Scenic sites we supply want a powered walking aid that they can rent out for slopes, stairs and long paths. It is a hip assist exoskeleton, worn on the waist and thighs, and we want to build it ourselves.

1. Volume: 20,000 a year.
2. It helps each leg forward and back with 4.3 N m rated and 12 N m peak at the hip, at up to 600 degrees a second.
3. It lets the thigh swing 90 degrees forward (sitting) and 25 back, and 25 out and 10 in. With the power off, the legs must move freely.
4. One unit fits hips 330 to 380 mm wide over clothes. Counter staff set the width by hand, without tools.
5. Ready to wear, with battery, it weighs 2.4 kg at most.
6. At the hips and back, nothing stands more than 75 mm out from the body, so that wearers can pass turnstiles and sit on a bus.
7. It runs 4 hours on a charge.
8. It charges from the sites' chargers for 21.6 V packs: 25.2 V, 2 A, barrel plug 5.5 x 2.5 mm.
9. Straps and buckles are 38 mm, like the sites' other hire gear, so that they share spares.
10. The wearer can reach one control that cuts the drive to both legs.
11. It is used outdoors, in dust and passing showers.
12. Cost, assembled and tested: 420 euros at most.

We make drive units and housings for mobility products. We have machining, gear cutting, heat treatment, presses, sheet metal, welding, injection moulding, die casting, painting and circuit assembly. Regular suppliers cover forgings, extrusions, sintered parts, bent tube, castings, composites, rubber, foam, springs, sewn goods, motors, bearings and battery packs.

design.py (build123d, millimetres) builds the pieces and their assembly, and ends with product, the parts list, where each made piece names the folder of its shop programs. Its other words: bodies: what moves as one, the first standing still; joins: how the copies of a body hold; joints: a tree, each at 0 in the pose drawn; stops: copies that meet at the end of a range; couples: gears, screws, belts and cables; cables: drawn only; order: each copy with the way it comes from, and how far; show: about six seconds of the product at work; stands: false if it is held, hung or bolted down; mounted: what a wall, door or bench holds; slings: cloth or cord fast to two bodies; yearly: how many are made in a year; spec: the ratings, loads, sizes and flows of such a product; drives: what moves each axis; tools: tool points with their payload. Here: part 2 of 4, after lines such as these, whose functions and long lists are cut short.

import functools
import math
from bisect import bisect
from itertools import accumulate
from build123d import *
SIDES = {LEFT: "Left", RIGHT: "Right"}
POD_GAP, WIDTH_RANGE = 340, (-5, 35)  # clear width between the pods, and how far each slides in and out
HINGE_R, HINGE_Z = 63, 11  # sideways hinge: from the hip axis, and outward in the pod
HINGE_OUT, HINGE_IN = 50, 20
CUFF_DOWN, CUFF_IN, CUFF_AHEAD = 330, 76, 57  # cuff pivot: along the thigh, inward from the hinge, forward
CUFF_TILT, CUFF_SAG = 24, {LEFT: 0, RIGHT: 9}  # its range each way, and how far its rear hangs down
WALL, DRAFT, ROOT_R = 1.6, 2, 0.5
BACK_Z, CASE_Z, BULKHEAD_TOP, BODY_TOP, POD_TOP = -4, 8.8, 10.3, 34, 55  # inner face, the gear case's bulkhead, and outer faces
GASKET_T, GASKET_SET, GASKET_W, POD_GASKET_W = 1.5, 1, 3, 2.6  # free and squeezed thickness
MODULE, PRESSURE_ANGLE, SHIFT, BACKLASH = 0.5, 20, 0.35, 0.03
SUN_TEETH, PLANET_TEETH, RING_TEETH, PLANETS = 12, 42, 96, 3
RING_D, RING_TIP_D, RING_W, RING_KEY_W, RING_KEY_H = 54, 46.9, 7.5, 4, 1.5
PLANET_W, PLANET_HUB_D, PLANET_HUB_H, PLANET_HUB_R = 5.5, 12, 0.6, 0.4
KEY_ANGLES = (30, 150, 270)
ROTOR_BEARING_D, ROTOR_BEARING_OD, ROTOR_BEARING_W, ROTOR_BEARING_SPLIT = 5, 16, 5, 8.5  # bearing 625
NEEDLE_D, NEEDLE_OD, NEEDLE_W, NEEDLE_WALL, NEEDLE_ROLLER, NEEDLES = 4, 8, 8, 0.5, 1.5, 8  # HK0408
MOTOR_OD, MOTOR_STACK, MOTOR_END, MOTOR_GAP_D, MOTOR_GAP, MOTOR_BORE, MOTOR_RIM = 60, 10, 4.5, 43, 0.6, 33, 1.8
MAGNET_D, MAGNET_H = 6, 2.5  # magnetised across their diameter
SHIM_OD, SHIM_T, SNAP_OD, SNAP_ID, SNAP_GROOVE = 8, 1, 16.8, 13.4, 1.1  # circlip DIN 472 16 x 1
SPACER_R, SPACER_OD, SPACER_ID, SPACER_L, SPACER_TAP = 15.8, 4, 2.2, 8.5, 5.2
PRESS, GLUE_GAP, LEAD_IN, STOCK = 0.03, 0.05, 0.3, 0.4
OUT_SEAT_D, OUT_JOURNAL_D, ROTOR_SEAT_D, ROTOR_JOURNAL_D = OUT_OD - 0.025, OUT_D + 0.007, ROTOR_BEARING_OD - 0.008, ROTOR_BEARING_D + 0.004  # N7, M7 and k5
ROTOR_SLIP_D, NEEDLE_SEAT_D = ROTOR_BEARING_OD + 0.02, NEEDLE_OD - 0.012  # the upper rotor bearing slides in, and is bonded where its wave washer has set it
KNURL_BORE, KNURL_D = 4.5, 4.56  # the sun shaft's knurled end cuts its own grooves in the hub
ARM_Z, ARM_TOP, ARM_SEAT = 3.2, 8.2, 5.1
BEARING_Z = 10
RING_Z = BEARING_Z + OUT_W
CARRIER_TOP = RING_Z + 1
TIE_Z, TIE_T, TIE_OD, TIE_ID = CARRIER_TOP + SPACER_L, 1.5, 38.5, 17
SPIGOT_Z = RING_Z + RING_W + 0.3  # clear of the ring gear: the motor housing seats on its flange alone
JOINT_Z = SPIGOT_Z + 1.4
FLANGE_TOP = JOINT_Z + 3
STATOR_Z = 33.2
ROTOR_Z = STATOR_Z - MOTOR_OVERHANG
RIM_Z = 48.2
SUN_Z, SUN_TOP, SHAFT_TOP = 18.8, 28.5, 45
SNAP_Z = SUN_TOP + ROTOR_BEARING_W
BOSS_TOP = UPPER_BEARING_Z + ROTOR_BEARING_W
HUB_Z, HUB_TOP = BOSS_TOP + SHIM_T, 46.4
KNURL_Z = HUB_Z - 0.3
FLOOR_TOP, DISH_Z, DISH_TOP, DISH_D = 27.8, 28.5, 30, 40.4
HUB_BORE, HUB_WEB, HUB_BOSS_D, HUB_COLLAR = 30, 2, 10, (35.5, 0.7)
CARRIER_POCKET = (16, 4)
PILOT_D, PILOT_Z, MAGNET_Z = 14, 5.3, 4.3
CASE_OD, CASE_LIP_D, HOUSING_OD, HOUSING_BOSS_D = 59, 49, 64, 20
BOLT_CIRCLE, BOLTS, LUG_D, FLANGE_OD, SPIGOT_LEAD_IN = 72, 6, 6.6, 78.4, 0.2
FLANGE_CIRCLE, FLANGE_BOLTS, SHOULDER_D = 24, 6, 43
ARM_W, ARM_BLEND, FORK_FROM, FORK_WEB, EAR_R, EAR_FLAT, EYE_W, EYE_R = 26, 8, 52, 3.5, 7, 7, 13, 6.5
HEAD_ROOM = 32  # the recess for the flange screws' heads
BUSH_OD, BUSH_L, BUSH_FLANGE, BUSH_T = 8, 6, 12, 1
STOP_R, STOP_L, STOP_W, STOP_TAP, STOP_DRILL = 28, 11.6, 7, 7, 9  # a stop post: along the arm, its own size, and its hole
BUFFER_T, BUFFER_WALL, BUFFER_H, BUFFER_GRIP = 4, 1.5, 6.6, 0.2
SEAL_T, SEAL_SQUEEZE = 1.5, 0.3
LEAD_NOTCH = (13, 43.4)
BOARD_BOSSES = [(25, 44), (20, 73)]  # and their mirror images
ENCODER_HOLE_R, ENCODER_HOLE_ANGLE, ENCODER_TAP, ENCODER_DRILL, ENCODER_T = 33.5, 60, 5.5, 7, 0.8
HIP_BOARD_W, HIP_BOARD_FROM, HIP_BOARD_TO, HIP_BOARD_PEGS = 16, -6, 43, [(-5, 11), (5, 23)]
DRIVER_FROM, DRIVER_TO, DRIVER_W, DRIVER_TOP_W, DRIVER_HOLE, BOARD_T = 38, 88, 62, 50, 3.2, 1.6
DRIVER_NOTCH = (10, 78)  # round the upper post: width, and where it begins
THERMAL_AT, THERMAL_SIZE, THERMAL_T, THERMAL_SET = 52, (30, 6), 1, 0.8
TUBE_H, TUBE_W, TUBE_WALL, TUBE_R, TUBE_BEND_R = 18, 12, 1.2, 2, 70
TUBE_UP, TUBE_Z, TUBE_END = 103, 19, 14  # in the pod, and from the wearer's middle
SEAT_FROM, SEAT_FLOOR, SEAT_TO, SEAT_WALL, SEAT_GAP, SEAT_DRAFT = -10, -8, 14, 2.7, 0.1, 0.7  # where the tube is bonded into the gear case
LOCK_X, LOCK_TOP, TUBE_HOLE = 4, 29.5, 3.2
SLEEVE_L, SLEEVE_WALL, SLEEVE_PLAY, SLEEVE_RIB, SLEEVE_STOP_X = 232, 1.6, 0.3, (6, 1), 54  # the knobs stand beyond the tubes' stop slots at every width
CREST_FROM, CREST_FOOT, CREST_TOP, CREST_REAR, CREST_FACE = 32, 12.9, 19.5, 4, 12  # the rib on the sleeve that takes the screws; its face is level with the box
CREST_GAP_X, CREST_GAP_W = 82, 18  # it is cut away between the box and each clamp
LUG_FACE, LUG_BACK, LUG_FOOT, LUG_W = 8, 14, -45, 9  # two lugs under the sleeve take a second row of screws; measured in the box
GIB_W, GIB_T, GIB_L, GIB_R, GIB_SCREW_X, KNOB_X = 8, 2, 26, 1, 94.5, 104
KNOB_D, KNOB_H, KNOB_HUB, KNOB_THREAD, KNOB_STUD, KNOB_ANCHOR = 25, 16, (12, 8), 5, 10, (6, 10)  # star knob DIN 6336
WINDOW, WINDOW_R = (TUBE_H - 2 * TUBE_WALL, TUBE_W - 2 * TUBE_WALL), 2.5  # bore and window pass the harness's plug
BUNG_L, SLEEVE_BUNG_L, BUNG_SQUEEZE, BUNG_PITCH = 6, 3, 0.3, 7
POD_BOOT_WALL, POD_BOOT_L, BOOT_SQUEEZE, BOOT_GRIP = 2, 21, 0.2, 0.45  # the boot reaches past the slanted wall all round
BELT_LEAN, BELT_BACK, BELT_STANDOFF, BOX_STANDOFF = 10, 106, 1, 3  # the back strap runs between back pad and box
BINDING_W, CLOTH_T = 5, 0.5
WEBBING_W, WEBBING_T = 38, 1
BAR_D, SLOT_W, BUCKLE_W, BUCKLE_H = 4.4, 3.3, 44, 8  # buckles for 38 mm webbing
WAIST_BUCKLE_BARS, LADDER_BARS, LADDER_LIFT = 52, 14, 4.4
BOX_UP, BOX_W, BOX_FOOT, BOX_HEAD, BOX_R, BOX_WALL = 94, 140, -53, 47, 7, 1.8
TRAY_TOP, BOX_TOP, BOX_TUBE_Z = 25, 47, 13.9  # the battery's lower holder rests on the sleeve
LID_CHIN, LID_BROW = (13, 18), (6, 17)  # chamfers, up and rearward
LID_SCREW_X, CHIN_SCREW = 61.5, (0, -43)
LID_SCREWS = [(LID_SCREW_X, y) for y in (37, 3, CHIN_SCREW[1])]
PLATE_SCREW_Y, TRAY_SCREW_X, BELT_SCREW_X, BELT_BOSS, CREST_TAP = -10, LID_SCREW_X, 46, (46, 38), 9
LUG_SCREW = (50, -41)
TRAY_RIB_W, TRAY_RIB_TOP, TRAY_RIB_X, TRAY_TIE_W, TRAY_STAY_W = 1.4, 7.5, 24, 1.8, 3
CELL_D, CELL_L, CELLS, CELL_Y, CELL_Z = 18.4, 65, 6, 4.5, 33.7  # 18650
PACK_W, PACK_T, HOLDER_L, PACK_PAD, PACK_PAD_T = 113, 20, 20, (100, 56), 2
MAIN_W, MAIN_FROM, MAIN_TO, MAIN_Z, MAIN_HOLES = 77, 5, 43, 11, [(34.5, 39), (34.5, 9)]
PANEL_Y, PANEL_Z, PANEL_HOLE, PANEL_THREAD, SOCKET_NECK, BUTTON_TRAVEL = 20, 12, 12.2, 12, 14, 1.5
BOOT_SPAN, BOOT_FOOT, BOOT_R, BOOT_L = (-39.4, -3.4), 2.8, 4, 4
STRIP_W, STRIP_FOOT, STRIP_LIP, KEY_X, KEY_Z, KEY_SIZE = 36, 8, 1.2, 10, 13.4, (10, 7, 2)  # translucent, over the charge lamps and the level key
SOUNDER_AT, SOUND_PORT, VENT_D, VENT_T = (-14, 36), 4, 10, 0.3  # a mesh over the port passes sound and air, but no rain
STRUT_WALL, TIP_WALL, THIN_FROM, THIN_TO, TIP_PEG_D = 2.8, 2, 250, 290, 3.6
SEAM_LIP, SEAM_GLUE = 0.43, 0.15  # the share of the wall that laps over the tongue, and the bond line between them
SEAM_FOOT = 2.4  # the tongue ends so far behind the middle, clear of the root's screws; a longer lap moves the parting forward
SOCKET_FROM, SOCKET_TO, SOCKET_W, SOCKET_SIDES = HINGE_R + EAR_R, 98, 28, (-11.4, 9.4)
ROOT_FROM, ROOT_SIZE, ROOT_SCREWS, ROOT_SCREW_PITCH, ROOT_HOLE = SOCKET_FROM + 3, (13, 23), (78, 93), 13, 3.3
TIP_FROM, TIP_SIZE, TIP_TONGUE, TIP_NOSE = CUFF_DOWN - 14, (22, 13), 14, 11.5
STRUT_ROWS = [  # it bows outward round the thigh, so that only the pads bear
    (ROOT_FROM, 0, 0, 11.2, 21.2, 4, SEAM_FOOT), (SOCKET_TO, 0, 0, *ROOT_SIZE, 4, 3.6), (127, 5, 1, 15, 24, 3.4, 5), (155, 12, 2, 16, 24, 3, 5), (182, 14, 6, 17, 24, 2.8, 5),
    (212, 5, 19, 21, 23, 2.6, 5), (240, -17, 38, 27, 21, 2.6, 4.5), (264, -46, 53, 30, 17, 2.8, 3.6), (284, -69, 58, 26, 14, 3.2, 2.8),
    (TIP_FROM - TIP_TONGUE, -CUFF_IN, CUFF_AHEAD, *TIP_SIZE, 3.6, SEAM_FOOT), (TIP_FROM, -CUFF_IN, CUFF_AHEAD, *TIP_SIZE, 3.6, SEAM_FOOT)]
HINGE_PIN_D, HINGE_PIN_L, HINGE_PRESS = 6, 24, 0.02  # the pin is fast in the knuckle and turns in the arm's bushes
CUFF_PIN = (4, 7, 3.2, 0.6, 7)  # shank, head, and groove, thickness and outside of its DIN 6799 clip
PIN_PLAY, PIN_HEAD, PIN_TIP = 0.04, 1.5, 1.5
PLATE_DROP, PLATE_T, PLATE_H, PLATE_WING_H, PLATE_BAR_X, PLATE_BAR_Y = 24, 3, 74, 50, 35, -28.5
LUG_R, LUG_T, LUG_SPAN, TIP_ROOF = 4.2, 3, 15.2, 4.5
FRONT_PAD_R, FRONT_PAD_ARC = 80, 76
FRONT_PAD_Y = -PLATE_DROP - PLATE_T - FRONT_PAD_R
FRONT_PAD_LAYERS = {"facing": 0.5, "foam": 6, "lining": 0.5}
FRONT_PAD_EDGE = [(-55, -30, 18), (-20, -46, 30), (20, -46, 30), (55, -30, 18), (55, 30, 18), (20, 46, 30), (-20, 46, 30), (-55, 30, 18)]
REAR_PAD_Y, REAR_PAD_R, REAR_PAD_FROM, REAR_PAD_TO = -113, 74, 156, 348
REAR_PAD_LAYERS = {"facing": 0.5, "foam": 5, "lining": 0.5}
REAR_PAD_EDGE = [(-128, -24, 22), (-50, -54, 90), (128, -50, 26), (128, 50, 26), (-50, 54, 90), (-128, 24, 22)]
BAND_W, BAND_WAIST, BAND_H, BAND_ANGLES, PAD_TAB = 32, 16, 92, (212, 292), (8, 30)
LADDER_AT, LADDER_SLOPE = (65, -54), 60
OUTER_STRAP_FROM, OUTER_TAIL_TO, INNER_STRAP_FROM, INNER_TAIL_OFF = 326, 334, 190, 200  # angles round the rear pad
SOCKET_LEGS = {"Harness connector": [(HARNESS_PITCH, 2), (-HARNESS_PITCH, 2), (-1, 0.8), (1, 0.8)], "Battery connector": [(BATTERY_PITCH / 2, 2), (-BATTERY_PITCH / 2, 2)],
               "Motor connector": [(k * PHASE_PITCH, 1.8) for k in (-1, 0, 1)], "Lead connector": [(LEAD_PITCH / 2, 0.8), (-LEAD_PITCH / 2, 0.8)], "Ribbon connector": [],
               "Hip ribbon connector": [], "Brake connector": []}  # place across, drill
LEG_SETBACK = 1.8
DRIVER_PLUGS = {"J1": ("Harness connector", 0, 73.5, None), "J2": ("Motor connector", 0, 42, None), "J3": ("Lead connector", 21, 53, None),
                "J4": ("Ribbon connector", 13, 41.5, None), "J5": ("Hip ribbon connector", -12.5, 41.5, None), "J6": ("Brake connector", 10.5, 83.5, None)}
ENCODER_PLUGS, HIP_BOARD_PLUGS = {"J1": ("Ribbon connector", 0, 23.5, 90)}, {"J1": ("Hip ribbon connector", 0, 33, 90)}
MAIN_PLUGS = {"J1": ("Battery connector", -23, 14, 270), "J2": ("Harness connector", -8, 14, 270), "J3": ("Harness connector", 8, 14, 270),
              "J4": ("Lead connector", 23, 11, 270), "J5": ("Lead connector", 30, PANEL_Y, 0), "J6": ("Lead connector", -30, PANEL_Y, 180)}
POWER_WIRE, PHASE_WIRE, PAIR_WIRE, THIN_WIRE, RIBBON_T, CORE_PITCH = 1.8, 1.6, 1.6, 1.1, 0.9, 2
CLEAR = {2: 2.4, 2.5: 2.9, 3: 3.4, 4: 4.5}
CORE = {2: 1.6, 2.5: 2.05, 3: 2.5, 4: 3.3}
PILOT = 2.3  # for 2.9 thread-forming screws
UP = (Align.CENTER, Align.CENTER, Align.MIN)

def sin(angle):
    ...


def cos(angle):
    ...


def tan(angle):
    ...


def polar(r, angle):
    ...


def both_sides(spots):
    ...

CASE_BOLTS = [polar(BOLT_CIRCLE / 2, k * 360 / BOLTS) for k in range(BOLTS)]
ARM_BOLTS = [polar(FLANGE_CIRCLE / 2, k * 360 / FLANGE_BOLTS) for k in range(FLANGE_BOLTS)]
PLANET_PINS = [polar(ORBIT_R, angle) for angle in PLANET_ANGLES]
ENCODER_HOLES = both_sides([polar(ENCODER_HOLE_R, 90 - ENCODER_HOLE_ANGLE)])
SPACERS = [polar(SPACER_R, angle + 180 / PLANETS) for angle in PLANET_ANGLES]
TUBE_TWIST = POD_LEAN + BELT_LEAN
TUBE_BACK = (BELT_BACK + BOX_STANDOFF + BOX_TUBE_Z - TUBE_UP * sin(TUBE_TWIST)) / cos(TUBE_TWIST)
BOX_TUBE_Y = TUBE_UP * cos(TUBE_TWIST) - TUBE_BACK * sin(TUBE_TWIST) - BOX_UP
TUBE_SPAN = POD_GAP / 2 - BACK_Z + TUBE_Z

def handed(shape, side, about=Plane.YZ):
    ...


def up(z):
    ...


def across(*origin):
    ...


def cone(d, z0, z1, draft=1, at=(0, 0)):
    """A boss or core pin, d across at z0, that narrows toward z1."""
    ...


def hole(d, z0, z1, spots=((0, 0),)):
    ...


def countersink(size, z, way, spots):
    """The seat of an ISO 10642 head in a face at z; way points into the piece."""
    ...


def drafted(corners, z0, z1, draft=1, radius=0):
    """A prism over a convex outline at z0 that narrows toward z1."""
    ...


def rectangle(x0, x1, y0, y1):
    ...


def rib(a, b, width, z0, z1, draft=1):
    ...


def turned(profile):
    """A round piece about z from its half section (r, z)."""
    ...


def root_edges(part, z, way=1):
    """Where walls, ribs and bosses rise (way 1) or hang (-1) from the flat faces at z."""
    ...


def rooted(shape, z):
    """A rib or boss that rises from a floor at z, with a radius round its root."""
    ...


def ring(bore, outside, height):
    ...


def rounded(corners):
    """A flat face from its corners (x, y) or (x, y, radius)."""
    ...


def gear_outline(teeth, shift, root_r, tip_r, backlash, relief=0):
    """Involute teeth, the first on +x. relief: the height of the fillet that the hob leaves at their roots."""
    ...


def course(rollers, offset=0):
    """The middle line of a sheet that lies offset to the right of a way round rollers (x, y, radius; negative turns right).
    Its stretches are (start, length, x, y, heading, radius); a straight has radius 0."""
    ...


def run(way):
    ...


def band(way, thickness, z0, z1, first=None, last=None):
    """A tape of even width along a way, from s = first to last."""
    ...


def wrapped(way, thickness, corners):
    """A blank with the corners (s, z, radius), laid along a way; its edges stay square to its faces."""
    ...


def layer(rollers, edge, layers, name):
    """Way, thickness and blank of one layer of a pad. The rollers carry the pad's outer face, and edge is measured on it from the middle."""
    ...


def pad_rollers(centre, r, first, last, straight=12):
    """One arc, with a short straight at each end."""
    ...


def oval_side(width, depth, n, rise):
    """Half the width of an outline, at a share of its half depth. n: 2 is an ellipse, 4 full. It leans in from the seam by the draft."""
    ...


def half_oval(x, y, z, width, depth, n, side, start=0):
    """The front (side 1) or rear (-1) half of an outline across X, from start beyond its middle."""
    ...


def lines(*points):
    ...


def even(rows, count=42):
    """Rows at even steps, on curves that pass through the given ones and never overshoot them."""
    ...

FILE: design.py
STATOR_SEAT_D, SPIGOT_D = MOTOR_OD + GLUE_GAP, RING_D - 0.02


@functools.cache
def motor_housing_casting():
    base, top, wall, bore = JOINT_Z - STOCK, RIM_Z + STOCK, HOUSING_OD / 2, ROTOR_BEARING_OD / 2 - STOCK
    seat, shelf, boss, dish = STATOR_SEAT_D / 2 - STOCK, MOTOR_OD / 2 - 0.9, HOUSING_BOSS_D / 2, DISH_D / 2
    with BuildPart() as housing:
        add(turned([(dish, SPIGOT_Z - STOCK), (SPIGOT_D / 2 + STOCK, SPIGOT_Z - STOCK), (SPIGOT_D / 2 + STOCK + 0.1, base), (wall, base), (wall - 0.4, top),
                    (seat + 0.1, top), (shelf + 0.05, STATOR_Z + STOCK), (shelf - 0.2, FLOOR_TOP + 0.5), (shelf - 0.7, FLOOR_TOP), (dish + 1.9, FLOOR_TOP), (dish + 1.5, DISH_TOP),
                    (boss + 1.2, DISH_TOP), (boss + 0.4, DISH_TOP + 0.8), (boss, BOSS_TOP), (bore, BOSS_TOP), (bore - 0.25, SNAP_Z), (bore, DISH_Z), (dish - 0.9, DISH_Z), (dish - 0.5, DISH_Z - 0.15), (dish - 0.25, DISH_Z - 0.6)]))
        for at in CASE_BOLTS:
            add([cone(LUG_D + 0.8, base, FLANGE_TOP, 2, at), rib(Vector(at).normalized() * (wall - 1), at, LUG_D + 0.6, base, FLANGE_TOP, 2)])
        add([cone(5.8, base, top, 1, at) for at in ENCODER_HOLES])
        add(rib((0, wall - 5), (0, wall + 2), LEAD_NOTCH[0], top, LEAD_NOTCH[1], 3), mode=Mode.SUBTRACT)
        fillet(root_edges(housing.part, FLANGE_TOP), ROOT_R)
    return housing.part


def make_motor_housing():
    seat, bore, slip, far = STATOR_SEAT_D / 2, ROTOR_SEAT_D / 2, ROTOR_SLIP_D / 2, BOLT_CIRCLE
    with BuildPart() as housing:
        add(motor_housing_casting())
        add(turned([(0, 0), (far, 0), (far, RIM_Z), (FLANGE_OD / 2, RIM_Z), (FLANGE_OD / 2, JOINT_Z), (SPIGOT_D / 2, JOINT_Z), (SPIGOT_D / 2, SPIGOT_Z + SPIGOT_LEAD_IN), (SPIGOT_D / 2 - SPIGOT_LEAD_IN, SPIGOT_Z), (0, SPIGOT_Z)]), mode=Mode.SUBTRACT)
        add(turned([(HOUSING_BOSS_D, STATOR_Z), (seat, STATOR_Z), (seat, RIM_Z - LEAD_IN), (seat + LEAD_IN, RIM_Z), (far, RIM_Z), (far, POD_TOP), (HOUSING_BOSS_D, POD_TOP)]), mode=Mode.SUBTRACT)
        add(turned([(0, 0), (bore, 0), (bore, SNAP_Z), (SNAP_OD / 2, SNAP_Z), (SNAP_OD / 2, SNAP_Z + SNAP_GROOVE), (slip, SNAP_Z + SNAP_GROOVE),
                    (slip, BOSS_TOP - LEAD_IN), (slip + LEAD_IN, BOSS_TOP), (0, BOSS_TOP)]), mode=Mode.SUBTRACT)
        add(hole(CLEAR[3], 0, FLANGE_TOP, CASE_BOLTS), mode=Mode.SUBTRACT)
        add(hole(2, RIM_Z - ENCODER_TAP, RIM_Z, ENCODER_HOLES) + hole(CORE[2], RIM_Z - ENCODER_DRILL, RIM_Z, ENCODER_HOLES), mode=Mode.SUBTRACT)
    return housing.part


HUB_D, MAGNET_SEAT_D = MOTOR_BORE - 0.04, MAGNET_D + 0.1


def make_rotor_hub():
    collar, foot, web, boss = HUB_COLLAR[0] / 2, ROTOR_Z - HUB_COLLAR[1], HUB_Z + HUB_WEB, HUB_BOSS_D / 2
    return turned([(HUB_BORE / 2, foot), (collar, foot), (collar, ROTOR_Z), (HUB_D / 2, ROTOR_Z), (HUB_D / 2, web - LEAD_IN), (HUB_D / 2 - LEAD_IN, web), (boss, web),
                   (boss, HUB_TOP - LEAD_IN), (boss - LEAD_IN, HUB_TOP), (MAGNET_SEAT_D / 2, HUB_TOP), (MAGNET_SEAT_D / 2, SHAFT_TOP), (KNURL_BORE / 2, SHAFT_TOP),
                   (KNURL_BORE / 2, HUB_Z + SPIGOT_LEAD_IN), (KNURL_BORE / 2 + SPIGOT_LEAD_IN, HUB_Z), (HUB_BORE / 2, HUB_Z)])


def tip_radius(teeth, shift):
    return MODULE * (teeth / 2 + 1 + shift)


def spur(teeth, shift):
    return gear_outline(teeth, shift, tip_radius(teeth, shift) - 2.25 * MODULE, tip_radius(teeth, shift), BACKLASH, 0.4 * MODULE)


def make_sun_shaft():
    with BuildPart() as sun:
        extrude(Pos(0, 0, SUN_Z) * spur(SUN_TEETH, SHIFT), amount=SUN_TOP - SUN_Z)
        with Locations((0, 0, SUN_TOP)):
            Cylinder(ROTOR_JOURNAL_D / 2, KNURL_Z - SUN_TOP, align=UP)
        chamfer(sun.edges().sort_by(Axis.Z)[-1], SPIGOT_LEAD_IN)
        with Locations((0, 0, KNURL_Z)):
            Cylinder(KNURL_D / 2, SHAFT_TOP - KNURL_Z, align=UP)  # straight knurl
        chamfer(sun.edges().sort_by(Axis.Z)[-1], LEAD_IN)
    return sun.part


def make_planet():
    with BuildPart() as planet:
        Cylinder(PLANET_HUB_D / 2, NEEDLE_W, align=UP)
        extrude(Pos(0, 0, PLANET_HUB_H) * spur(PLANET_TEETH, -SHIFT), amount=PLANET_W)
        hub_rims = planet.edges().filter_by(GeomType.CIRCLE).filter_by(lambda edge: edge.is_closed and abs(edge.radius - PLANET_HUB_D / 2) < 0.01)
        fillet(hub_rims.sort_by(Axis.Z)[1:3], PLANET_HUB_R)
        Cylinder(NEEDLE_SEAT_D / 2, NEEDLE_W, align=UP, mode=Mode.SUBTRACT)  # seat of needle bearing HK0408
        chamfer(planet.edges().filter_by(GeomType.CIRCLE).filter_by(lambda edge: abs(edge.radius - NEEDLE_SEAT_D / 2) < 0.01), LEAD_IN)
    return planet.part


def ring_gear_room():
    return gear_outline(RING_TEETH, -SHIFT, RING_TIP_D / 2, tip_radius(RING_TEETH, -SHIFT) + 0.25 * MODULE, -BACKLASH)


def ring_gear_rim():
    with BuildSketch() as rim:
        Circle((RING_D - GLUE_GAP) / 2)
        with PolarLocations(RING_D / 2, len(KEY_ANGLES), KEY_ANGLES[0]):
            RectangleRounded(2 * RING_KEY_H, RING_KEY_W, 0.5)
    return rim.sketch.face()


def make_ring_gear():
    with BuildPart() as gear:
        extrude(ring_gear_rim(), amount=RING_W)
        extrude(ring_gear_room(), amount=RING_W, mode=Mode.SUBTRACT)
    return gear.part


def make_carrier():
    pilot, hub, pocket = (PILOT_D - 0.04) / 2, OUT_JOURNAL_D / 2, CARRIER_POCKET[0] / 2
    floor, seat = CARRIER_TOP - CARRIER_POCKET[1], MAGNET_Z + MAGNET_H
    with BuildPart() as carrier:
        add(turned([(0, seat), (MAGNET_SEAT_D / 2, seat), (MAGNET_SEAT_D / 2, PILOT_Z), (pilot - LEAD_IN, PILOT_Z), (pilot, PILOT_Z + LEAD_IN), (pilot, BEARING_Z),
                    (hub - LEAD_IN, BEARING_Z), (hub, BEARING_Z + LEAD_IN), (hub, RING_Z), (SHOULDER_D / 2, RING_Z), (SHOULDER_D / 2, CARRIER_TOP),
                    (pocket, CARRIER_TOP), (pocket, floor), (0, floor)]))
        add(hole(3, BEARING_Z, CARRIER_TOP, ARM_BOLTS), mode=Mode.SUBTRACT)
        add(hole(NEEDLE_D - PRESS, BEARING_Z, CARRIER_TOP, PLANET_PINS), mode=Mode.SUBTRACT)
        add([cone(NEEDLE_D + 2 * LEAD_IN, CARRIER_TOP, CARRIER_TOP - 1, 45, at) for at in PLANET_PINS], mode=Mode.SUBTRACT)
        add(hole(2, CARRIER_TOP - SPACER_TAP, CARRIER_TOP, SPACERS) + hole(CORE[2], BEARING_Z, CARRIER_TOP, SPACERS), mode=Mode.SUBTRACT)
    return carrier.part


def make_carrier_ring():
    with BuildPart() as tie:
        add(ring(TIE_ID, TIE_OD, TIE_T))
        add(hole(NEEDLE_D - PRESS, 0, TIE_T, PLANET_PINS) + [cone(NEEDLE_D + 2 * SPIGOT_LEAD_IN, 0, 1, 45, at) for at in PLANET_PINS], mode=Mode.SUBTRACT)
        add(hole(SPACER_ID, 0, TIE_T, SPACERS) + countersink(2, TIE_T, -1, SPACERS), mode=Mode.SUBTRACT)
    return tie.part


FORK_GAP = EYE_W + 2 * BUSH_T


ARM_BLANK, ARM_FOOT = SHOULDER_D + 3, 3  # the sawn length, and the strip that it is gripped by
BLEND_AT = (ARM_W / 2 + ARM_BLEND, -math.sqrt((SHOULDER_D / 2 + ARM_BLEND) ** 2 - (ARM_W / 2 + ARM_BLEND) ** 2))


def output_arm_profile():
    """The extruded bar, in y and z; -y runs down the thigh. Two flats on the nose stop the knuckle."""
    flat = lambda angle, along: tuple(Vector(-HINGE_R, HINGE_Z) + Vector(polar(EAR_R, 180 - angle)) + Vector(polar(along, 90 - angle)))[:2]
    foot, half, top = ARM_Z - ARM_FOOT, SHOULDER_D / 2 + 0.5, BEARING_Z + STOCK
    chin = flat(-HINGE_IN, -(HINGE_Z - foot - EAR_R * sin(HINGE_IN)) / cos(HINGE_IN))
    tip, crown = flat(HINGE_OUT, -EAR_R * tan((HINGE_OUT + HINGE_IN) / 2)), flat(HINGE_OUT, EAR_FLAT + 0.5)
    return rounded([(*chin, 0.5), (half, foot, 0.5), (half, top, 0.5), (-half - 1, top, 0.5), (-half - 2, ARM_TOP, 0.5), (-FORK_FROM, ARM_TOP, 2), (-FORK_FROM, HINGE_Z + 3, 2),
                    (crown[0] + 4.5, crown[1], 3), (*crown, 1), (*tip, EAR_R + 1)])


def make_output_arm():
    with BuildPart() as arm:
        extrude(Plane.YZ * output_arm_profile(), amount=ARM_BLANK / 2, both=True)
        with BuildSketch(Plane.XY.offset(ARM_Z)) as outline:
            Circle(SHOULDER_D / 2)
            Rectangle(ARM_W, 2 * HINGE_R, align=(Align.CENTER, Align.MAX))
            fillet(outline.vertices().filter_by_position(Axis.Y, -SHOULDER_D / 2, -1), ARM_BLEND)
        extrude(amount=POD_TOP, mode=Mode.INTERSECT)
        add([up(ARM_TOP) * ring(SHOULDER_D, 2 * STOP_R, BEARING_Z), *hole(2 * STOP_R, BEARING_Z, BEARING_Z + 1), *hole(HEAD_ROOM, 0, ARM_SEAT)], mode=Mode.SUBTRACT)
        add(hole(PILOT_D, 0, BEARING_Z) + [cone(PILOT_D + 2 * LEAD_IN, BEARING_Z, BEARING_Z - LEAD_IN, 45)], mode=Mode.SUBTRACT)
        add(hole(CLEAR[3], 0, BEARING_Z, ARM_BOLTS) + hole(NEEDLE_D + 0.02, 0, BEARING_Z, PLANET_PINS), mode=Mode.SUBTRACT)
        with Locations((0, -FORK_FROM - FORK_WEB, HINGE_Z)):
            Box(FORK_GAP, 4 * EAR_R, 4 * EAR_R, align=(Align.CENTER, Align.MAX, Align.CENTER), mode=Mode.SUBTRACT)
        with Locations((0, -HINGE_R, HINGE_Z)):
            Cylinder(BUSH_OD / 2, 2 * ARM_W, rotation=(0, 90, 0), mode=Mode.SUBTRACT)
    return arm.part


SEAL_SIZE = (SHOULDER_D - 2 * SEAL_SQUEEZE, CASE_LIP_D + SEAL_SQUEEZE)


def make_output_seal():
    return ring(*SEAL_SIZE, SEAL_T)


def make_stop_buffer():
    """A sleeve for a stop post, with a flat pad toward the arm."""
    half, face, far = STOP_L / 2 + BUFFER_WALL, -STOP_W / 2 - BUFFER_T, STOP_W / 2 + BUFFER_WALL
    with BuildPart() as buffer:
        extrude(rounded([(-half, face, BUFFER_WALL), (half, face, BUFFER_WALL), (half, far, far), (-half, far, far)]), amount=BUFFER_H)
        with BuildSketch():
            SlotOverall(STOP_L - 2 * BUFFER_GRIP, STOP_W - 2 * BUFFER_GRIP)
        extrude(amount=BUFFER_H, mode=Mode.SUBTRACT)
    return buffer.part


def make_thermal_pad():
    with BuildPart() as pad:
        Box(*THERMAL_SIZE, THERMAL_T, align=UP)
    return pad.part


# ==== Circuit boards, bare

DRIVER_HALF = [(DRIVER_W / 2, DRIVER_FROM, 3), (DRIVER_TOP_W / 2, DRIVER_TO, 3), (DRIVER_NOTCH[0] / 2, DRIVER_TO, 1), (DRIVER_NOTCH[0] / 2, DRIVER_NOTCH[1], 1.2)]
DRIVER_EDGE = DRIVER_HALF + [(-x, y, r) for x, y, r in DRIVER_HALF[::-1]]
ENCODER_EDGE = [(8, -6, 3), (33, 14.5, 2), (32, 20.5, 2), (7, 28.5, 2), (-7, 28.5, 2), (-32, 20.5, 2), (-33, 14.5, 2), (-8, -6, 3)]
HIP_BOARD_EDGE = [(*corner, 2) for corner in rectangle(-HIP_BOARD_W / 2, HIP_BOARD_W / 2, HIP_BOARD_FROM, HIP_BOARD_TO)]
MAIN_EDGE = [(*corner, 2) for corner in rectangle(-MAIN_W / 2, MAIN_W / 2, MAIN_FROM, MAIN_TO)]


def socket_legs(kind, x, y, way):
    """Place and drill of each through-hole leg."""
    step = lambda by: (by, 0) if way is None else (LEG_SETBACK * cos(way) - by * sin(way), LEG_SETBACK * sin(way) + by * cos(way))
    return [((x + step(by)[0], y + step(by)[1]), drill) for by, drill in SOCKET_LEGS[kind]]


def board(edge, thickness, hole_d, holes, plugs):
    with BuildPart() as laminate:
        extrude(rounded(edge), amount=thickness)
        add(hole(hole_d, 0, thickness, holes), mode=Mode.SUBTRACT)
        for plug in plugs.values():
            for at, drill in socket_legs(*plug):
                add(hole(drill, 0, thickness, [at]), mode=Mode.SUBTRACT)
    return laminate.part


def make_driver_board():
    return board(DRIVER_EDGE, BOARD_T, DRIVER_HOLE, both_sides(BOARD_BOSSES), DRIVER_PLUGS)


def make_encoder_board():
    return board(ENCODER_EDGE, ENCODER_T, CLEAR[2], ENCODER_HOLES, ENCODER_PLUGS)


def make_hip_board():
    return board(HIP_BOARD_EDGE, ENCODER_T, CLEAR[2], HIP_BOARD_PEGS, HIP_BOARD_PLUGS)


def make_main_board():
    return board(MAIN_EDGE, BOARD_T, CLEAR[2], both_sides(MAIN_HOLES), MAIN_PLUGS)


# ==== Waist frame and lumbar box

TUBE_LEGS = (TUBE_BACK - TUBE_BEND_R - SEAT_FLOOR, TUBE_SPAN - TUBE_END - TUBE_BEND_R)
STOP_SLOT_AT, STOP_SLOT_L = TUBE_SPAN - SLEEVE_STOP_X + sum(WIDTH_RANGE) / 2, WIDTH_RANGE[1] - WIDTH_RANGE[0] + 3  # for an M3 screw


def make_waist_tube():
    """x runs rearward from the gear case, y toward the wearer's middle."""
    with BuildPart() as tube:
        with BuildLine():
            FilletPolyline((SEAT_FLOOR, 0), (TUBE_BACK, 0), (TUBE_BACK, TUBE_SPAN - TUBE_END), radius=TUBE_BEND_R)
        with BuildSketch(Plane.YZ.offset(SEAT_FLOOR)):
            RectangleRounded(TUBE_W, TUBE_H, TUBE_R)
            RectangleRounded(*WINDOW[::-1], TUBE_R - TUBE_WALL, mode=Mode.SUBTRACT)
        sweep()
        add(Solid.make_cylinder(TUBE_HOLE / 2, TUBE_W, Plane((LOCK_X, 0, 0), z_dir=(0, -1, 0))), mode=Mode.SUBTRACT)
        with BuildSketch(across(TUBE_BACK, STOP_SLOT_AT, 0)):
            SlotOverall(STOP_SLOT_L, TUBE_HOLE)
        extrude(amount=-TUBE_W, mode=Mode.SUBTRACT)
    return tube.part

SLEEVE = Plane((0, BOX_TUBE_Y, BOX_TUBE_Z), x_dir=(1, 0, 0), z_dir=(0, cos(TUBE_TWIST), sin(TUBE_TWIST))).location  # y forward, z along the knobs
PLATE_HOLES = both_sides([(TRAY_SCREW_X, PLATE_SCREW_Y), (BELT_SCREW_X, PLATE_SCREW_Y)])
LUG_HOLES = both_sides([LUG_SCREW])
SLEEVE_HALF, SLEEVE_FOOT, GIB_TOP = (TUBE_W + SLEEVE_PLAY) / 2 + SLEEVE_WALL, -TUBE_H / 2 - SLEEVE_WALL, TUBE_H / 2 + GIB_T


def back_plate_outline():
    """The sleeve in y and z, with its crest above and a rib in front for the stop screws."""
    front = lambda z: (BOX_TUBE_Z + z * sin(TUBE_TWIST) - CREST_FACE) / cos(TUBE_TWIST)
    foot, shoulder = TUBE_H / 2, GIB_W / 2 + SLEEVE_PLAY + SLEEVE_WALL
    with BuildSketch() as outline:
        with Locations((0, SLEEVE_PLAY / 2)):
            RectangleRounded(2 * SLEEVE_HALF, TUBE_H + SLEEVE_PLAY + 2 * SLEEVE_WALL, TUBE_R + SLEEVE_WALL)
        add(rounded([(-shoulder, foot), (front(foot), foot), (front(CREST_TOP), CREST_TOP, 1), (-CREST_REAR, CREST_TOP, 1.5), (-CREST_REAR, CREST_FOOT + 1.5, 2), (-shoulder, CREST_FOOT - 0.5, 1.5)]))
        with Locations((SLEEVE_HALF, 0)):
            RectangleRounded(2 * SLEEVE_RIB[1], SLEEVE_RIB[0], 0.5)
    return outline.sketch.face()


def in_sleeve(y, z):
    """A place of the box, in the sleeve's y and z."""
    return tuple((SLEEVE.inverse() * Pos(0, y, z)).position)[1:]


def back_plate_profile():
    """The tubes lie on the bore's floor, and the gibs that press them down lie in the groove above. The lugs are cut from the fin below."""
    with BuildSketch() as profile:
        add(back_plate_outline())
        add(rounded([(*in_sleeve(y, z), r) for y, z, r in ((LUG_FOOT, LUG_FACE, 1), (BOX_TUBE_Y, LUG_FACE, 0.5), (BOX_TUBE_Y, LUG_BACK, 0.5), (LUG_FOOT, LUG_BACK, 1))]))
        with Locations((0, SLEEVE_PLAY / 2)):
            RectangleRounded(TUBE_W + SLEEVE_PLAY, TUBE_H + SLEEVE_PLAY, TUBE_R, mode=Mode.SUBTRACT)
        with Locations((0, TUBE_H / 2)):
            RectangleRounded(GIB_W + SLEEVE_PLAY, 2 * (GIB_T + SLEEVE_PLAY), 0.4, mode=Mode.SUBTRACT)
    return profile.sketch.face()


def make_back_plate():
    with BuildPart() as plate:
        extrude(Plane.YZ * back_plate_profile(), amount=SLEEVE_L / 2, both=True)
        with Locations((0, 0, CREST_FOOT)):
            Box(2 * CREST_FROM, 4 * SLEEVE_HALF, CREST_TOP, align=UP, mode=Mode.SUBTRACT)
            with Locations(*both_sides([(CREST_GAP_X, 0)])):
                Box(CREST_GAP_W, 4 * SLEEVE_HALF, CREST_TOP, align=UP, mode=Mode.SUBTRACT)
        with BuildSketch(Plane.XY.offset(SLEEVE_FOOT)):
            Rectangle(SLEEVE_L, 4 * SLEEVE_HALF)
            with Locations(*[(x, 0) for x, _ in LUG_HOLES]):
                Rectangle(LUG_W, 4 * SLEEVE_HALF, mode=Mode.SUBTRACT)
        extrude(amount=-TUBE_H, mode=Mode.SUBTRACT)
        with BuildSketch():
            RectangleRounded(*WINDOW, WINDOW_R)
        extrude(amount=CREST_TOP, mode=Mode.SUBTRACT)
        add(hole(KNOB_THREAD, 0, CREST_TOP, both_sides([(KNOB_X, 0)])) + hole(3, 0, CREST_TOP, both_sides([(GIB_SCREW_X, 0)])), mode=Mode.SUBTRACT)
        add([Solid.make_cylinder(3 / 2, TUBE_W, Plane((side * SLEEVE_STOP_X, 0, 0), z_dir=(0, 1, 0))) for side in SIDES], mode=Mode.SUBTRACT)
        add([SLEEVE.inverse() * cut for cut in hole(3, 0, CREST_FACE + CREST_TAP, PLATE_HOLES) + hole(CORE[3], 0, TRAY_TOP, PLATE_HOLES) + hole(3, 0, TRAY_TOP, LUG_HOLES)], mode=Mode.SUBTRACT)
    return plate.part


GIB_HOLE_X = GIB_SCREW_X - (SLEEVE_L - GIB_L) / 2


def make_clamp_gib():
    """It spreads the knob's push over the tube's corners. A screw's tip in its hole keeps it in its groove."""
    with BuildPart() as gib:
        with BuildSketch():
            RectangleRounded(GIB_L, GIB_W, GIB_R)
            with Locations((GIB_HOLE_X, 0)):
                Circle(CLEAR[3] / 2, mode=Mode.SUBTRACT)
        extrude(amount=GIB_T)
    return gib.part


def bung(radius, length, slots):
    """A rubber plug with a slot for each harness. A knife slit from the edge to the slot lets it clip on."""
    with BuildPart() as plug:
        with BuildSketch():
            RectangleRounded(*(size + 2 * BUNG_SQUEEZE for size in WINDOW), radius + BUNG_SQUEEZE)
            with Locations(*slots):
                SlotCenterToCenter(2 * CORE_PITCH, POWER_WIRE, rotation=90, mode=Mode.SUBTRACT)
        extrude(amount=length)
    return plug.part


def make_tube_bung():
    return bung(TUBE_R - TUBE_WALL, BUNG_L, [(0, 0)])


def make_sleeve_bung():
    return bung(WINDOW_R, SLEEVE_BUNG_L, both_sides([(BUNG_PITCH / 2, 0)]))


def box_outline(inset=0):
    return rectangle(inset - BOX_W / 2, BOX_W / 2 - inset, BOX_FOOT + inset, BOX_HEAD - inset)


@functools.cache
def tray_skin(inset=0):
    with BuildPart() as skin:
        add(drafted(box_outline(inset), TRAY_TOP, inset, 1, BOX_R - inset))
        fillet(skin.faces().sort_by(Axis.Z)[0].edges(), 3 - inset)
    return skin.part


def notch(low, high, foot, radius, grow=0):
    """A gap in the tray's wall, with sides that open toward the rim."""
    lean = (TRAY_TOP - foot) * tan(3)
    return rounded([(low - grow + lean / 2, foot - grow, radius + grow), (high + grow - lean / 2, foot - grow, radius + grow), (high + grow + lean / 2, TRAY_TOP), (low - grow - lean / 2, TRAY_TOP)])


def strip_outline(grow=0):
    return Plane.XZ.offset(BOX_WALL - BOX_HEAD) * notch(-STRIP_W / 2, STRIP_W / 2, STRIP_FOOT, 3, grow)


def tray_notches(past=1):
    """For the two boots and the key strip."""
    return [Solid.extrude(across(-BOX_W / 2 - past, 0, 0) * notch(*BOOT_SPAN, BOOT_FOOT, BOOT_R), (BOX_W + 2 * past, 0, 0)), Solid.extrude(Pos(0, -1) * strip_outline(), (0, BOX_WALL + 1 + past, 0))]


def panel_hole(side):
    return Solid.make_cylinder(PANEL_HOLE / 2, BOX_W, Plane((side * (BOX_W / 2 - BOX_WALL - 0.6), PANEL_Y, PANEL_Z), z_dir=(side, 0, 0)))


LID_HOLES = both_sides(LID_SCREWS) + [CHIN_SCREW]
LID_BASE, LID_SEAT, PACK_Z = TRAY_TOP + GASKET_SET, TRAY_TOP - 2.5, CELL_Z - PACK_T / 2


def at_wall(at):
    """Where a rib from a lid screw's boss ends in the nearest wall."""
    reach = BOX_WALL - 0.7
    return (math.copysign(BOX_W / 2 - reach, at[0]), at[1]) if at[0] else (0, BOX_FOOT + reach)


def tray_ties():
    """Ribs that tie the wells to the walls, and to the two rows of screws in the back plate. The tall ones bear on its crest."""
    (upper, middle, lower), (outer, inner) = LID_SCREWS, PLATE_HOLES[::2]
    ties = [(outer, middle, TRAY_STAY_W, CREST_FACE), (inner, middle, TRAY_TIE_W, CREST_FACE), (LUG_SCREW, lower, TRAY_TIE_W, TRAY_RIB_TOP), (BELT_BOSS, upper, TRAY_TIE_W, TRAY_RIB_TOP)]
    ways = [*((*ends, *size) for a, b, *size in ties for ends in zip(both_sides([a]), both_sides([b]))), (*PLATE_HOLES[:2], TRAY_TIE_W, CREST_FACE),
            *((at, at_wall(at), TRAY_TIE_W, LID_SEAT) for at in LID_HOLES)]
    return [rooted(rib(a, b, width, BOX_WALL - 0.1, z, 0.5), BOX_WALL) for a, b, width, z in ways]


def tray_ribs():
    """The floor's ribs bear the back pad. They dip under the sleeve."""
    floor, low, high = BOX_WALL - 0.1, BOX_FOOT + BOX_WALL - 0.5, BOX_HEAD - BOX_WALL + 0.5
    sleeve = SLEEVE * Solid.extrude(across(-BOX_W / 2, 0, 0) * Face(back_plate_outline().outer_wire().offset_2d(SLEEVE_PLAY)), (BOX_W, 0, 0))
    ways = [*zip(both_sides([(TRAY_RIB_X, low)]), both_sides([(TRAY_RIB_X, high)])), *zip(LUG_HOLES, PLATE_HOLES[2:])]
    return [rooted(rib(a, b, TRAY_RIB_W, floor, TRAY_RIB_TOP, 0.7), BOX_WALL) - sleeve for a, b in ways]


def make_lumbar_tray():
    floor = BOX_WALL - 0.1
    with BuildPart() as tray:
        add(tray_skin())
        add(tray_skin(BOX_WALL), mode=Mode.SUBTRACT)
        add([*tray_notches(), panel_hole(1), panel_hole(-1)], mode=Mode.SUBTRACT)
        add([cone(10.2, floor, TRAY_TOP + 0.3, 1, at) for at in LID_HOLES])  # wells for the lid's screws
        for x, y in both_sides(LID_SCREWS[:1]):  # ribs that carry the battery's upper holder
            add(rib((x * 0.85, y), (x * 0.94, y), 2, floor, PACK_Z, 0.5))
        for at in both_sides(MAIN_HOLES):
            add(cone(5, floor, MAIN_Z, 1, at))
            add(cone(1.85, MAIN_Z, BOX_WALL, 0.5, at), mode=Mode.SUBTRACT)
        add([cone(6.2, floor, LUG_FACE, 1, at) for at in both_sides([BELT_BOSS])] + [cone(8, 0, -BOX_STANDOFF, 5, at) for at in PLATE_HOLES[2:] + both_sides([BELT_BOSS])])
        add([cone(7, floor, CREST_FACE, 0.7, at) for at in PLATE_HOLES] + [cone(7, floor, LUG_FACE, 0.7, at) for at in LUG_HOLES])
        fillet(root_edges(tray.part, BOX_WALL), ROOT_R)
        add([wall & tray_skin(BOX_WALL / 2) for wall in tray_ribs() + tray_ties()])
        for at in LID_HOLES:
            add([cone(6.8, 0, LID_SEAT, 1, at), cone(CLEAR[3], 0, LID_BASE, 0, at), cone(6, LID_BASE, TRAY_TOP - 0.7, 2, at)], mode=Mode.SUBTRACT)
        add([cone(PILOT + 0.1, -BOX_STANDOFF, LUG_FACE - BOX_WALL, 0.5, at) for at in both_sides([BELT_BOSS])], mode=Mode.SUBTRACT)
        add([cone(CLEAR[3] + 0.2, -BOX_STANDOFF, CREST_FACE, 0.5, at) for at in PLATE_HOLES + LUG_HOLES] + countersink(3, 0, 1, PLATE_HOLES[:2] + LUG_HOLES), mode=Mode.SUBTRACT)
        add(hole(SOUND_PORT, 0, BOX_WALL, [SOUNDER_AT]), mode=Mode.SUBTRACT)
    return tray.part


@functools.cache
def lid_skin(inset=0):
    with BuildPart() as skin:
        add(drafted(box_outline(inset), LID_BASE, BOX_TOP - inset, DRAFT, BOX_R - inset))
        for way, edge, (up, back) in ((-1, BOX_FOOT, LID_CHIN), (1, BOX_HEAD, LID_BROW)):
            split(bisect_by=Plane((0, edge - way * up, BOX_TOP), z_dir=(0, way * back, up)).offset(-inset), keep=Keep.BOTTOM)
        fillet(skin.faces().sort_by(Axis.Z)[-1].edges().filter_by(Axis.X), 6 - inset)
    return skin.part


def make_lumbar_lid():
    ceiling = BOX_TOP - BOX_WALL
    with BuildPart() as lid:
        add(lid_skin())
        add(lid_skin(BOX_WALL), mode=Mode.SUBTRACT)
        for at in LID_HOLES:
            add([cone(5.6, TRAY_TOP - 0.7, BOX_TOP, -0.5, at) & lid_skin(BOX_WALL / 2), cone(5.6, TRAY_TOP - 0.7, LID_BASE + 0.5, -0.5, at)])
        add([rib((x, 10), (x, 30), 1.4, ceiling + 0.1, ceiling - 7, 0.7) for x in (PACK_W / 2 + 1.1, -PACK_W / 2 - 1.1)])  # ribs that place the battery
        fillet(root_edges(lid.part, ceiling, -1), ROOT_R)
        add([rib(at, at_wall(at), 1.2, LID_BASE + 1, BOX_TOP, -0.5) & lid_skin(BOX_WALL / 2) for at in LID_HOLES])
        add([cone(PILOT + 0.1, TRAY_TOP - 0.7, LID_BASE + 12, 0.5, at) for at in LID_HOLES], mode=Mode.SUBTRACT)
        for side in (1, -1):
            y = CELL_Y + side * (CELL_L / 2 + 2.4)
            add([rib((at, y - side * 0.7), (at, y + side * 16), 1.4, ceiling + 0.1, ceiling - 7, 0.7) & lid_skin(BOX_WALL / 2) for at in (-35, 35)])
    return lid.part


def box_gasket_outline(inset=0):
    return [(*corner, BOX_R - inset) for corner in box_outline(inset)]


def make_lumbar_gasket():
    with BuildPart() as gasket:
        extrude(rounded(box_gasket_outline()), amount=GASKET_T)
        extrude(rounded(box_gasket_outline(GASKET_W + 0.1)), amount=GASKET_T, mode=Mode.SUBTRACT)
    return gasket.part


def make_battery_pad():
    with BuildPart() as pad:
        extrude(rounded([(*corner, 3) for corner in rectangle(-PACK_PAD[0] / 2, PACK_PAD[0] / 2, -PACK_PAD[1] / 2, PACK_PAD[1] / 2)]), amount=PACK_PAD_T)
    return pad.part


def make_tube_boot():
    """It seals the sleeve in the tray's wall. x and y are the box's y and z."""
    with BuildPart() as boot:
        extrude(notch(*BOOT_SPAN, BOOT_FOOT, BOOT_R, BOOT_SQUEEZE), amount=BOOT_L)
        sleeve = Face(back_plate_outline().outer_wire().offset_2d(-BOOT_GRIP))
        extrude(Pos(BOX_TUBE_Y, BOX_TUBE_Z) * Rot(0, 0, TUBE_TWIST - 90) * sleeve, amount=2 * BOOT_L, both=True, mode=Mode.SUBTRACT)
    return boot.part


def make_key_strip():
    """It slides into its notch and grips the wall between two lips. The charge lamps shine through it, and its key bends in to the level switch."""
    lip, (wide, high, proud) = strip_outline(STRIP_LIP), KEY_SIZE
    with BuildPart() as strip:
        extrude(strip_outline(BOOT_SQUEEZE), amount=BOX_WALL, dir=(0, 1, 0))
        extrude(lip, amount=STRIP_LIP, dir=(0, -1, 0))
        extrude(Pos(0, BOX_WALL) * lip, amount=STRIP_LIP, dir=(0, 1, 0))
        with BuildSketch(Plane.XZ.offset(-BOX_HEAD - STRIP_LIP)):
            with Locations((KEY_X, KEY_Z)):
                SlotOverall(wide, high)
        extrude(amount=-proud)
    return strip.part


# ==== Strut

def socket_outline(y0, y1, width):
    return rectangle(y0, y1, -width / 2, width / 2)


@functools.cache
def knuckle_casting():
    """z runs down the thigh from the hinge, x outward, y along the hinge pin."""
    shoulder, mouth = SOCKET_FROM - HINGE_R, SOCKET_TO - HINGE_R
    with BuildPart() as eye:
        with BuildSketch(Plane.XZ):
            with BuildLine():
                cheeks = ThreePointArc(*(polar(EYE_R, angle) for angle in (183, 270, 357)))
                Polyline(cheeks @ 1, (EYE_R + 0.4, shoulder + 0.5), (-EYE_R - 0.4, shoulder + 0.5), cheeks @ 0)
            make_face()
        extrude(amount=EYE_W, both=True)
        add(drafted(socket_outline(-EYE_W, EYE_W, EYE_W - 0.1), shoulder + 0.5, -EYE_R - 1, 0.8), mode=Mode.INTERSECT)
    with BuildPart() as room:
        add(drafted(socket_outline(-ROOT_SIZE[0] / 2 - 0.15, ROOT_SIZE[0] / 2 + 0.15, ROOT_SIZE[1] + 0.3), mouth, ROOT_FROM - HINGE_R - 0.8, 2, 4.6))
        fillet(room.faces().sort_by(Axis.Z)[0].edges(), 0.8)
    with BuildPart() as knuckle:
        add(drafted(socket_outline(*SOCKET_SIDES, SOCKET_W), mouth, shoulder, 1, 4.5))
        add(eye.part)
        fillet(root_edges(knuckle.part, shoulder, -1), ROOT_R)
        add([room.part, knuckle_pin_core()], mode=Mode.SUBTRACT)
    return knuckle.part


def knuckle_pin_core(length=EYE_W):
    return Rot(90, 0, 0) * cone(HINGE_PIN_D - 0.5 + 2 * (length - EYE_W / 2) * tan(1.5), -length, EYE_W / 2, 1.5)


ROOT_HOLES = [(way * ROOT_SCREW_PITCH / 2, x - HINGE_R) for x in ROOT_SCREWS for way in (1, -1)]


def socket_face(z):
    return SOCKET_SIDES[1] - (SOCKET_TO - HINGE_R - z) * tan(1)


def make_knuckle():
    with BuildPart() as knuckle:
        add(knuckle_casting())
        Cylinder((HINGE_PIN_D - HINGE_PRESS) / 2, 2 * EYE_W, rotation=(90, 0, 0), mode=Mode.SUBTRACT)
        for at in ROOT_HOLES:
            cuts = hole(CLEAR[3], 0, SOCKET_W, [at]) + hole(3, -SOCKET_W, 0, [at]) + countersink(3, socket_face(at[1]), -1, [at]) + hole(2.24 * 3 + 0.1, socket_face(at[1]), SOCKET_W, [at])
            add([Plane.YZ.location * cut for cut in cuts], mode=Mode.SUBTRACT)
    return knuckle.part


def strut_rows():
    """Each row of the left strut about its parting, with the depth of each shell's oval, and its wall measured along y and along z."""
    rows = even(STRUT_ROWS)
    for k, (x, y, z, width, depth, n, lap) in enumerate(rows):
        before, after, ahead = rows[max(k - 1, 0)], rows[min(k + 1, len(rows) - 1)], lap - SEAM_FOOT
        wall = STRUT_WALL + (TIP_WALL - STRUT_WALL) * min(max((x - THIN_FROM) / (THIN_TO - THIN_FROM), 0), 1)
        yield x, y, z + ahead, width, {half: depth - 2 * half * ahead for half in (1, -1)}, n, lap, *(wall * math.hypot(1, (after[i] - before[i]) / (after[0] - before[0])) for i in (1, 2))


@functools.cache
def strut_moulding(half):
    """The front (half 1) or rear (-1) shell. The seam is a bonded scarf: a tapered tongue on the front one's rim lies inside a lip of the rear one."""
    sections = []
    for x, y, z, width, depth, n, lap, wide, deep in strut_rows():
        glue, hollow = SEAM_GLUE * (half > 0), (width - 2 * wide, depth[half] - 2 * deep, n)
        outside, inside = half_oval(x, y, z, width, depth[half], n, half), half_oval(x, y, z, *hollow, half, lap * (half < 0))
        scarf = [(oval_side(width, depth[-1], n, 2 * down / depth[-1]) - SEAM_LIP * wide - glue, down) for down in (0, lap - glue)]
        scarf += [(hollow[0] / 2 + lap * tan(1), lap - glue)] * (half > 0)
        seam = lambda way: [Vector(x, y + way * aside, z - down) for aside, down in scarf]
        sections.append(Wire([outside, *lines(outside @ 1, *seam(-1), inside @ 1), inside, *lines(inside @ 0, *seam(1)[::-1], outside @ 0)]))
    with BuildPart() as shell:
        add(Solid.make_loft(sections))
        if half < 0:  # a peg in the tip's tongue
            at = (TIP_FROM - TIP_TONGUE + 2.1 + TIP_PEG_D / 2, -CUFF_IN)
            add(cone(TIP_PEG_D, CUFF_AHEAD - TIP_SIZE[1] / 2 + TIP_WALL / 2, CUFF_AHEAD + 1, 1, at))
    return shell.part


def make_strut_shell(side, half):
    with BuildPart() as shell:
        add(strut_moulding(half))
        with Locations(*[(x, 0, half * ROOT_SCREW_PITCH / 2) for x in ROOT_SCREWS]):
            Cylinder(ROOT_HOLE / 2, SOCKET_W, rotation=(90, 0, 0), mode=Mode.SUBTRACT)
    return handed(shell.part, side, Plane.XZ)


def tip_pockets():
    butt, half = TIP_FROM - CUFF_DOWN, LUG_SPAN / 2 + 0.5
    return [drafted(rectangle(butt + 2.5, TIP_NOSE - 2.3, -half, half), -TIP_SIZE[1] / 2, TIP_ROOF, 1),
            drafted(rectangle(butt - TIP_TONGUE + 2, butt, -4.5, 4.5), -TIP_SIZE[1] / 2, 2.2, 1, 1)]


@functools.cache
def strut_tip_moulding():
    """Origin on the cuff pivot, axes as the strut's. The thigh plate's lugs stand in its pocket and stop on its roof."""
    butt, wide, high = TIP_FROM - CUFF_DOWN, TIP_SIZE[0] / 2, TIP_SIZE[1] / 2
    with BuildPart() as tip:
        for way, edge in ((1, 4), (-1, 1.5)):
            with BuildPart(mode=Mode.PRIVATE) as half:
                add(drafted(rectangle(butt - 10, TIP_NOSE, -wide, wide), 0, way * high, 1, 5))
                fillet(half.faces().sort_by(Axis.Z)[-1 if way > 0 else 0].edges(), edge)
                split(bisect_by=Plane((butt, 0, 0), z_dir=(cos(0.6), 0, -way * sin(0.6))))
            with BuildPart(mode=Mode.PRIVATE) as tongue:
                inner = wide - TIP_WALL - 0.6
                add(drafted(rectangle(butt - TIP_TONGUE, butt + 6, -inner, inner), 0, way * (high - TIP_WALL - 0.3), 3))
                fillet(tongue.faces().sort_by(Axis.Z)[-1 if way > 0 else 0].edges().filter_by(Axis.X), 4)
            add([half.part, tongue.part])
        add(tip_pockets(), mode=Mode.SUBTRACT)
    return tip.part


def make_strut_tip():
    with BuildPart() as tip:
        add(strut_tip_moulding())
        Cylinder(CUFF_PIN[0] / 2, 2 * TIP_SIZE[0], rotation=(90, 0, 0), mode=Mode.SUBTRACT)
    return tip.part


CUFF_GRIP = TIP_SIZE[0] + 0.3


def pin_profile(pin, grip, grooved=True):
    """The head stands on z = 0; the clip's groove begins at z = -grip."""
    d, head, groove, clip, _ = pin
    r, end = (d - PIN_PLAY) / 2, -grip - clip - PIN_TIP
    neck = [(r, -grip - clip - 0.05), (groove / 2, -grip - clip - 0.05), (groove / 2, -grip), (r, -grip)] if grooved else []
    return [(0, end), (r - LEAD_IN, end), (r, end + LEAD_IN), *neck, (r, 0), (head / 2, 0), (head / 2, PIN_HEAD - 0.5), (head / 2 - 0.5, PIN_HEAD), (0, PIN_HEAD)]


def make_cuff_pin():
    return turned(pin_profile(CUFF_PIN, CUFF_GRIP))


# ==== Cuff

def plate_way():
    """The thigh plate follows the pad in the middle and kicks out into two flat wings."""
    kick = [(side * 25.5, PLATE_BAR_Y + 20, -20) for side in (1, -1)]
    return course([(2 * PLATE_BAR_X, PLATE_BAR_Y, 0), kick[0], (0, FRONT_PAD_Y, FRONT_PAD_R + PLATE_T / 2), kick[1], (-2 * PLATE_BAR_X, PLATE_BAR_Y, 0)])


@functools.cache
def thigh_plate_moulding():
    edge, root = PLATE_BAR_X + BAR_D / 2, -PLATE_DROP - 1.5
    stop = (TIP_ROOF - LUG_R * sin(CUFF_TILT)) / cos(CUFF_TILT)
    quarter = [(edge, PLATE_WING_H / 2, 4), (12, PLATE_H / 2, 14)]
    upper = quarter + [(-x, z, r) for x, z, r in quarter[::-1]]
    with BuildPart() as lugs:
        for side in (1, -1):
            inner, outer = sorted((side * (LUG_SPAN / 2 - LUG_T - 0.2), side * (LUG_SPAN / 2 + 0.2)))
            add(Rot(-90, 0, 0) * drafted(rectangle(inner, outer, -PLATE_H / 2, PLATE_H / 2), root, LUG_R + 1, 0.6))
        with BuildSketch(Plane.ZY):
            with BuildLine():
                flank = [(LUG_R, stop), (LUG_R + 0.5, -14), (24, root)]
                Polyline(*flank, *[(-z, y) for z, y in flank[::-1]])
                ThreePointArc((-LUG_R, stop), (0, LUG_R - 0.1), (LUG_R, stop))
            make_face()
        extrude(amount=LUG_SPAN, both=True, mode=Mode.INTERSECT)
    with BuildPart() as plate:
        add(band(plate_way(), PLATE_T, -PLATE_H, PLATE_H))
        extrude(Plane.XZ * rounded(upper + [(-x, -z, r) for x, z, r in upper]), amount=PLATE_H, mode=Mode.INTERSECT)
        with BuildSketch(Plane.XZ):
            with Locations(*both_sides([(PLATE_BAR_X - BAR_D / 2 - SLOT_W / 2, 0)])):
                RectangleRounded(SLOT_W, WEBBING_W + 2, 0.8)  # for 38 mm webbing
        extrude(amount=PLATE_H, mode=Mode.SUBTRACT)
        add(lugs.part)
        add(Rot(-90, 0, 0) * drafted(rectangle(-LUG_SPAN / 2 + 1.5, LUG_SPAN / 2 - 1.5, -1.1, 1.1), root, -5, 0.6))
    return plate.part


def make_thigh_plate():
    with BuildPart() as plate:
        add(thigh_plate_moulding())
        Cylinder(CUFF_PIN[0] / 2 + 0.05, 2 * LUG_SPAN, rotation=(0, 90, 0), mode=Mode.SUBTRACT)
    return plate.part


FRONT_PAD = (pad_rollers((0, FRONT_PAD_Y), FRONT_PAD_R, 90 - FRONT_PAD_ARC / 2, 90 + FRONT_PAD_ARC / 2), FRONT_PAD_EDGE, FRONT_PAD_LAYERS)
REAR_PAD = (pad_rollers((0, REAR_PAD_Y), REAR_PAD_R, REAR_PAD_FROM, REAR_PAD_TO), REAR_PAD_EDGE, REAR_PAD_LAYERS)


def make_front_pad(name):
    return wrapped(*layer(*FRONT_PAD, name))


def make_rear_pad(name):
    return wrapped(*layer(*REAR_PAD, name))


def pad_band_way():
    """Over the rear pad, and a little beyond the band's corners."""
    r = REAR_PAD_R + CLOTH_T / 2
    first, _, last = pad_rollers((0, 0), r, *(way * math.degrees(BAND_W / 2 / r) for way in (-1, 1)), 4)
    return course([first, (0, -0.3, r), (0, 0.3, r), last])


def pad_band_edge():
    """The band is waisted where the straps cross it."""
    half = [(BAND_W / 2, -BAND_H / 2, 1), (BAND_WAIST / 2, 0, BAND_H), (BAND_W / 2, BAND_H / 2, 1)]
    return [(run(pad_band_way()) / 2 + way * s, way * z, r) for way in (1, -1) for s, z, r in half]


def make_pad_band():
    return wrapped(pad_band_way(), CLOTH_T, pad_band_edge())


def pad_tab_way():
    r = REAR_PAD_R + CLOTH_T + CLOTH_T / 2
    half = math.degrees((PAD_TAB[0] / 2 - 1) / r)
    return course(pad_rollers((0, 0), r, -half, half, 1))


def make_pad_tab():
    return band(pad_tab_way(), CLOTH_T, -PAD_TAB[1] / 2, PAD_TAB[1] / 2)


def placed(rollers, at, angle):
    return [(at[0] + x * cos(angle) - y * sin(angle), at[1] + x * sin(angle) + y * cos(angle), r) for x, y, r in rollers]


def through_ladder(r, lead=14):
    """In round a curve of radius r, which it leaves lead before the buckle's middle bar, up behind that bar, over it, and out under the end bar."""
    bar = (BAR_D + WEBBING_T) / 2
    return [(lead, -LADDER_LIFT - r, r), (2 - bar, 2 - LADDER_LIFT, -2), (0, 0, -bar), (bar + 1.6, -1.4, 1.6), (lead, -LADDER_LIFT - r, -r - 1.4)]


def on_rear_pad(angle, lift, way, beyond):
    """A roller on the rear pad, and a point beyond along its tangent at that angle."""
    r = REAR_PAD_R + lift
    return (0, REAR_PAD_Y, way * r), (r * cos(angle) - beyond * sin(angle), REAR_PAD_Y + r * sin(angle) + beyond * cos(angle), 0)


STRAP_LIFT = WEBBING_T / 2 + CLOTH_T / 2
PLATE_BAR_R = math.hypot(BAR_D, PLATE_T) / 2 + WEBBING_T / 2


def buckle_loop_way():
    bar, far = Vector(PLATE_BAR_X, PLATE_BAR_Y), Vector(placed([(-LADDER_BARS, 0, 0)], LADDER_AT, -LADDER_SLOPE)[0])
    along = (far - bar).normalized()
    under = lambda ahead, depth: (*tuple(bar + along * ahead + along.rotate(Axis.Z, -90) * depth)[:2], 0)
    return course([under(6, 1.9), (far.X, far.Y, (BAR_D + WEBBING_T) / 2), (bar.X, bar.Y, PLATE_BAR_R), under(20, 3.6)])


def outer_strap_way():
    (pad, start), (over, end) = on_rear_pad(OUTER_STRAP_FROM, STRAP_LIFT, 1, -2), on_rear_pad(OUTER_TAIL_TO, STRAP_LIFT + 1.4, -1, -2)
    return course([start, pad, *placed(through_ladder(35), LADDER_AT, -LADDER_SLOPE), over, end])


def make_buckle_loop():
    return band(buckle_loop_way(), WEBBING_T, -WEBBING_W / 2, WEBBING_W / 2)


def make_outer_strap():
    return band(outer_strap_way(), WEBBING_T, -WEBBING_W / 2, WEBBING_W / 2)
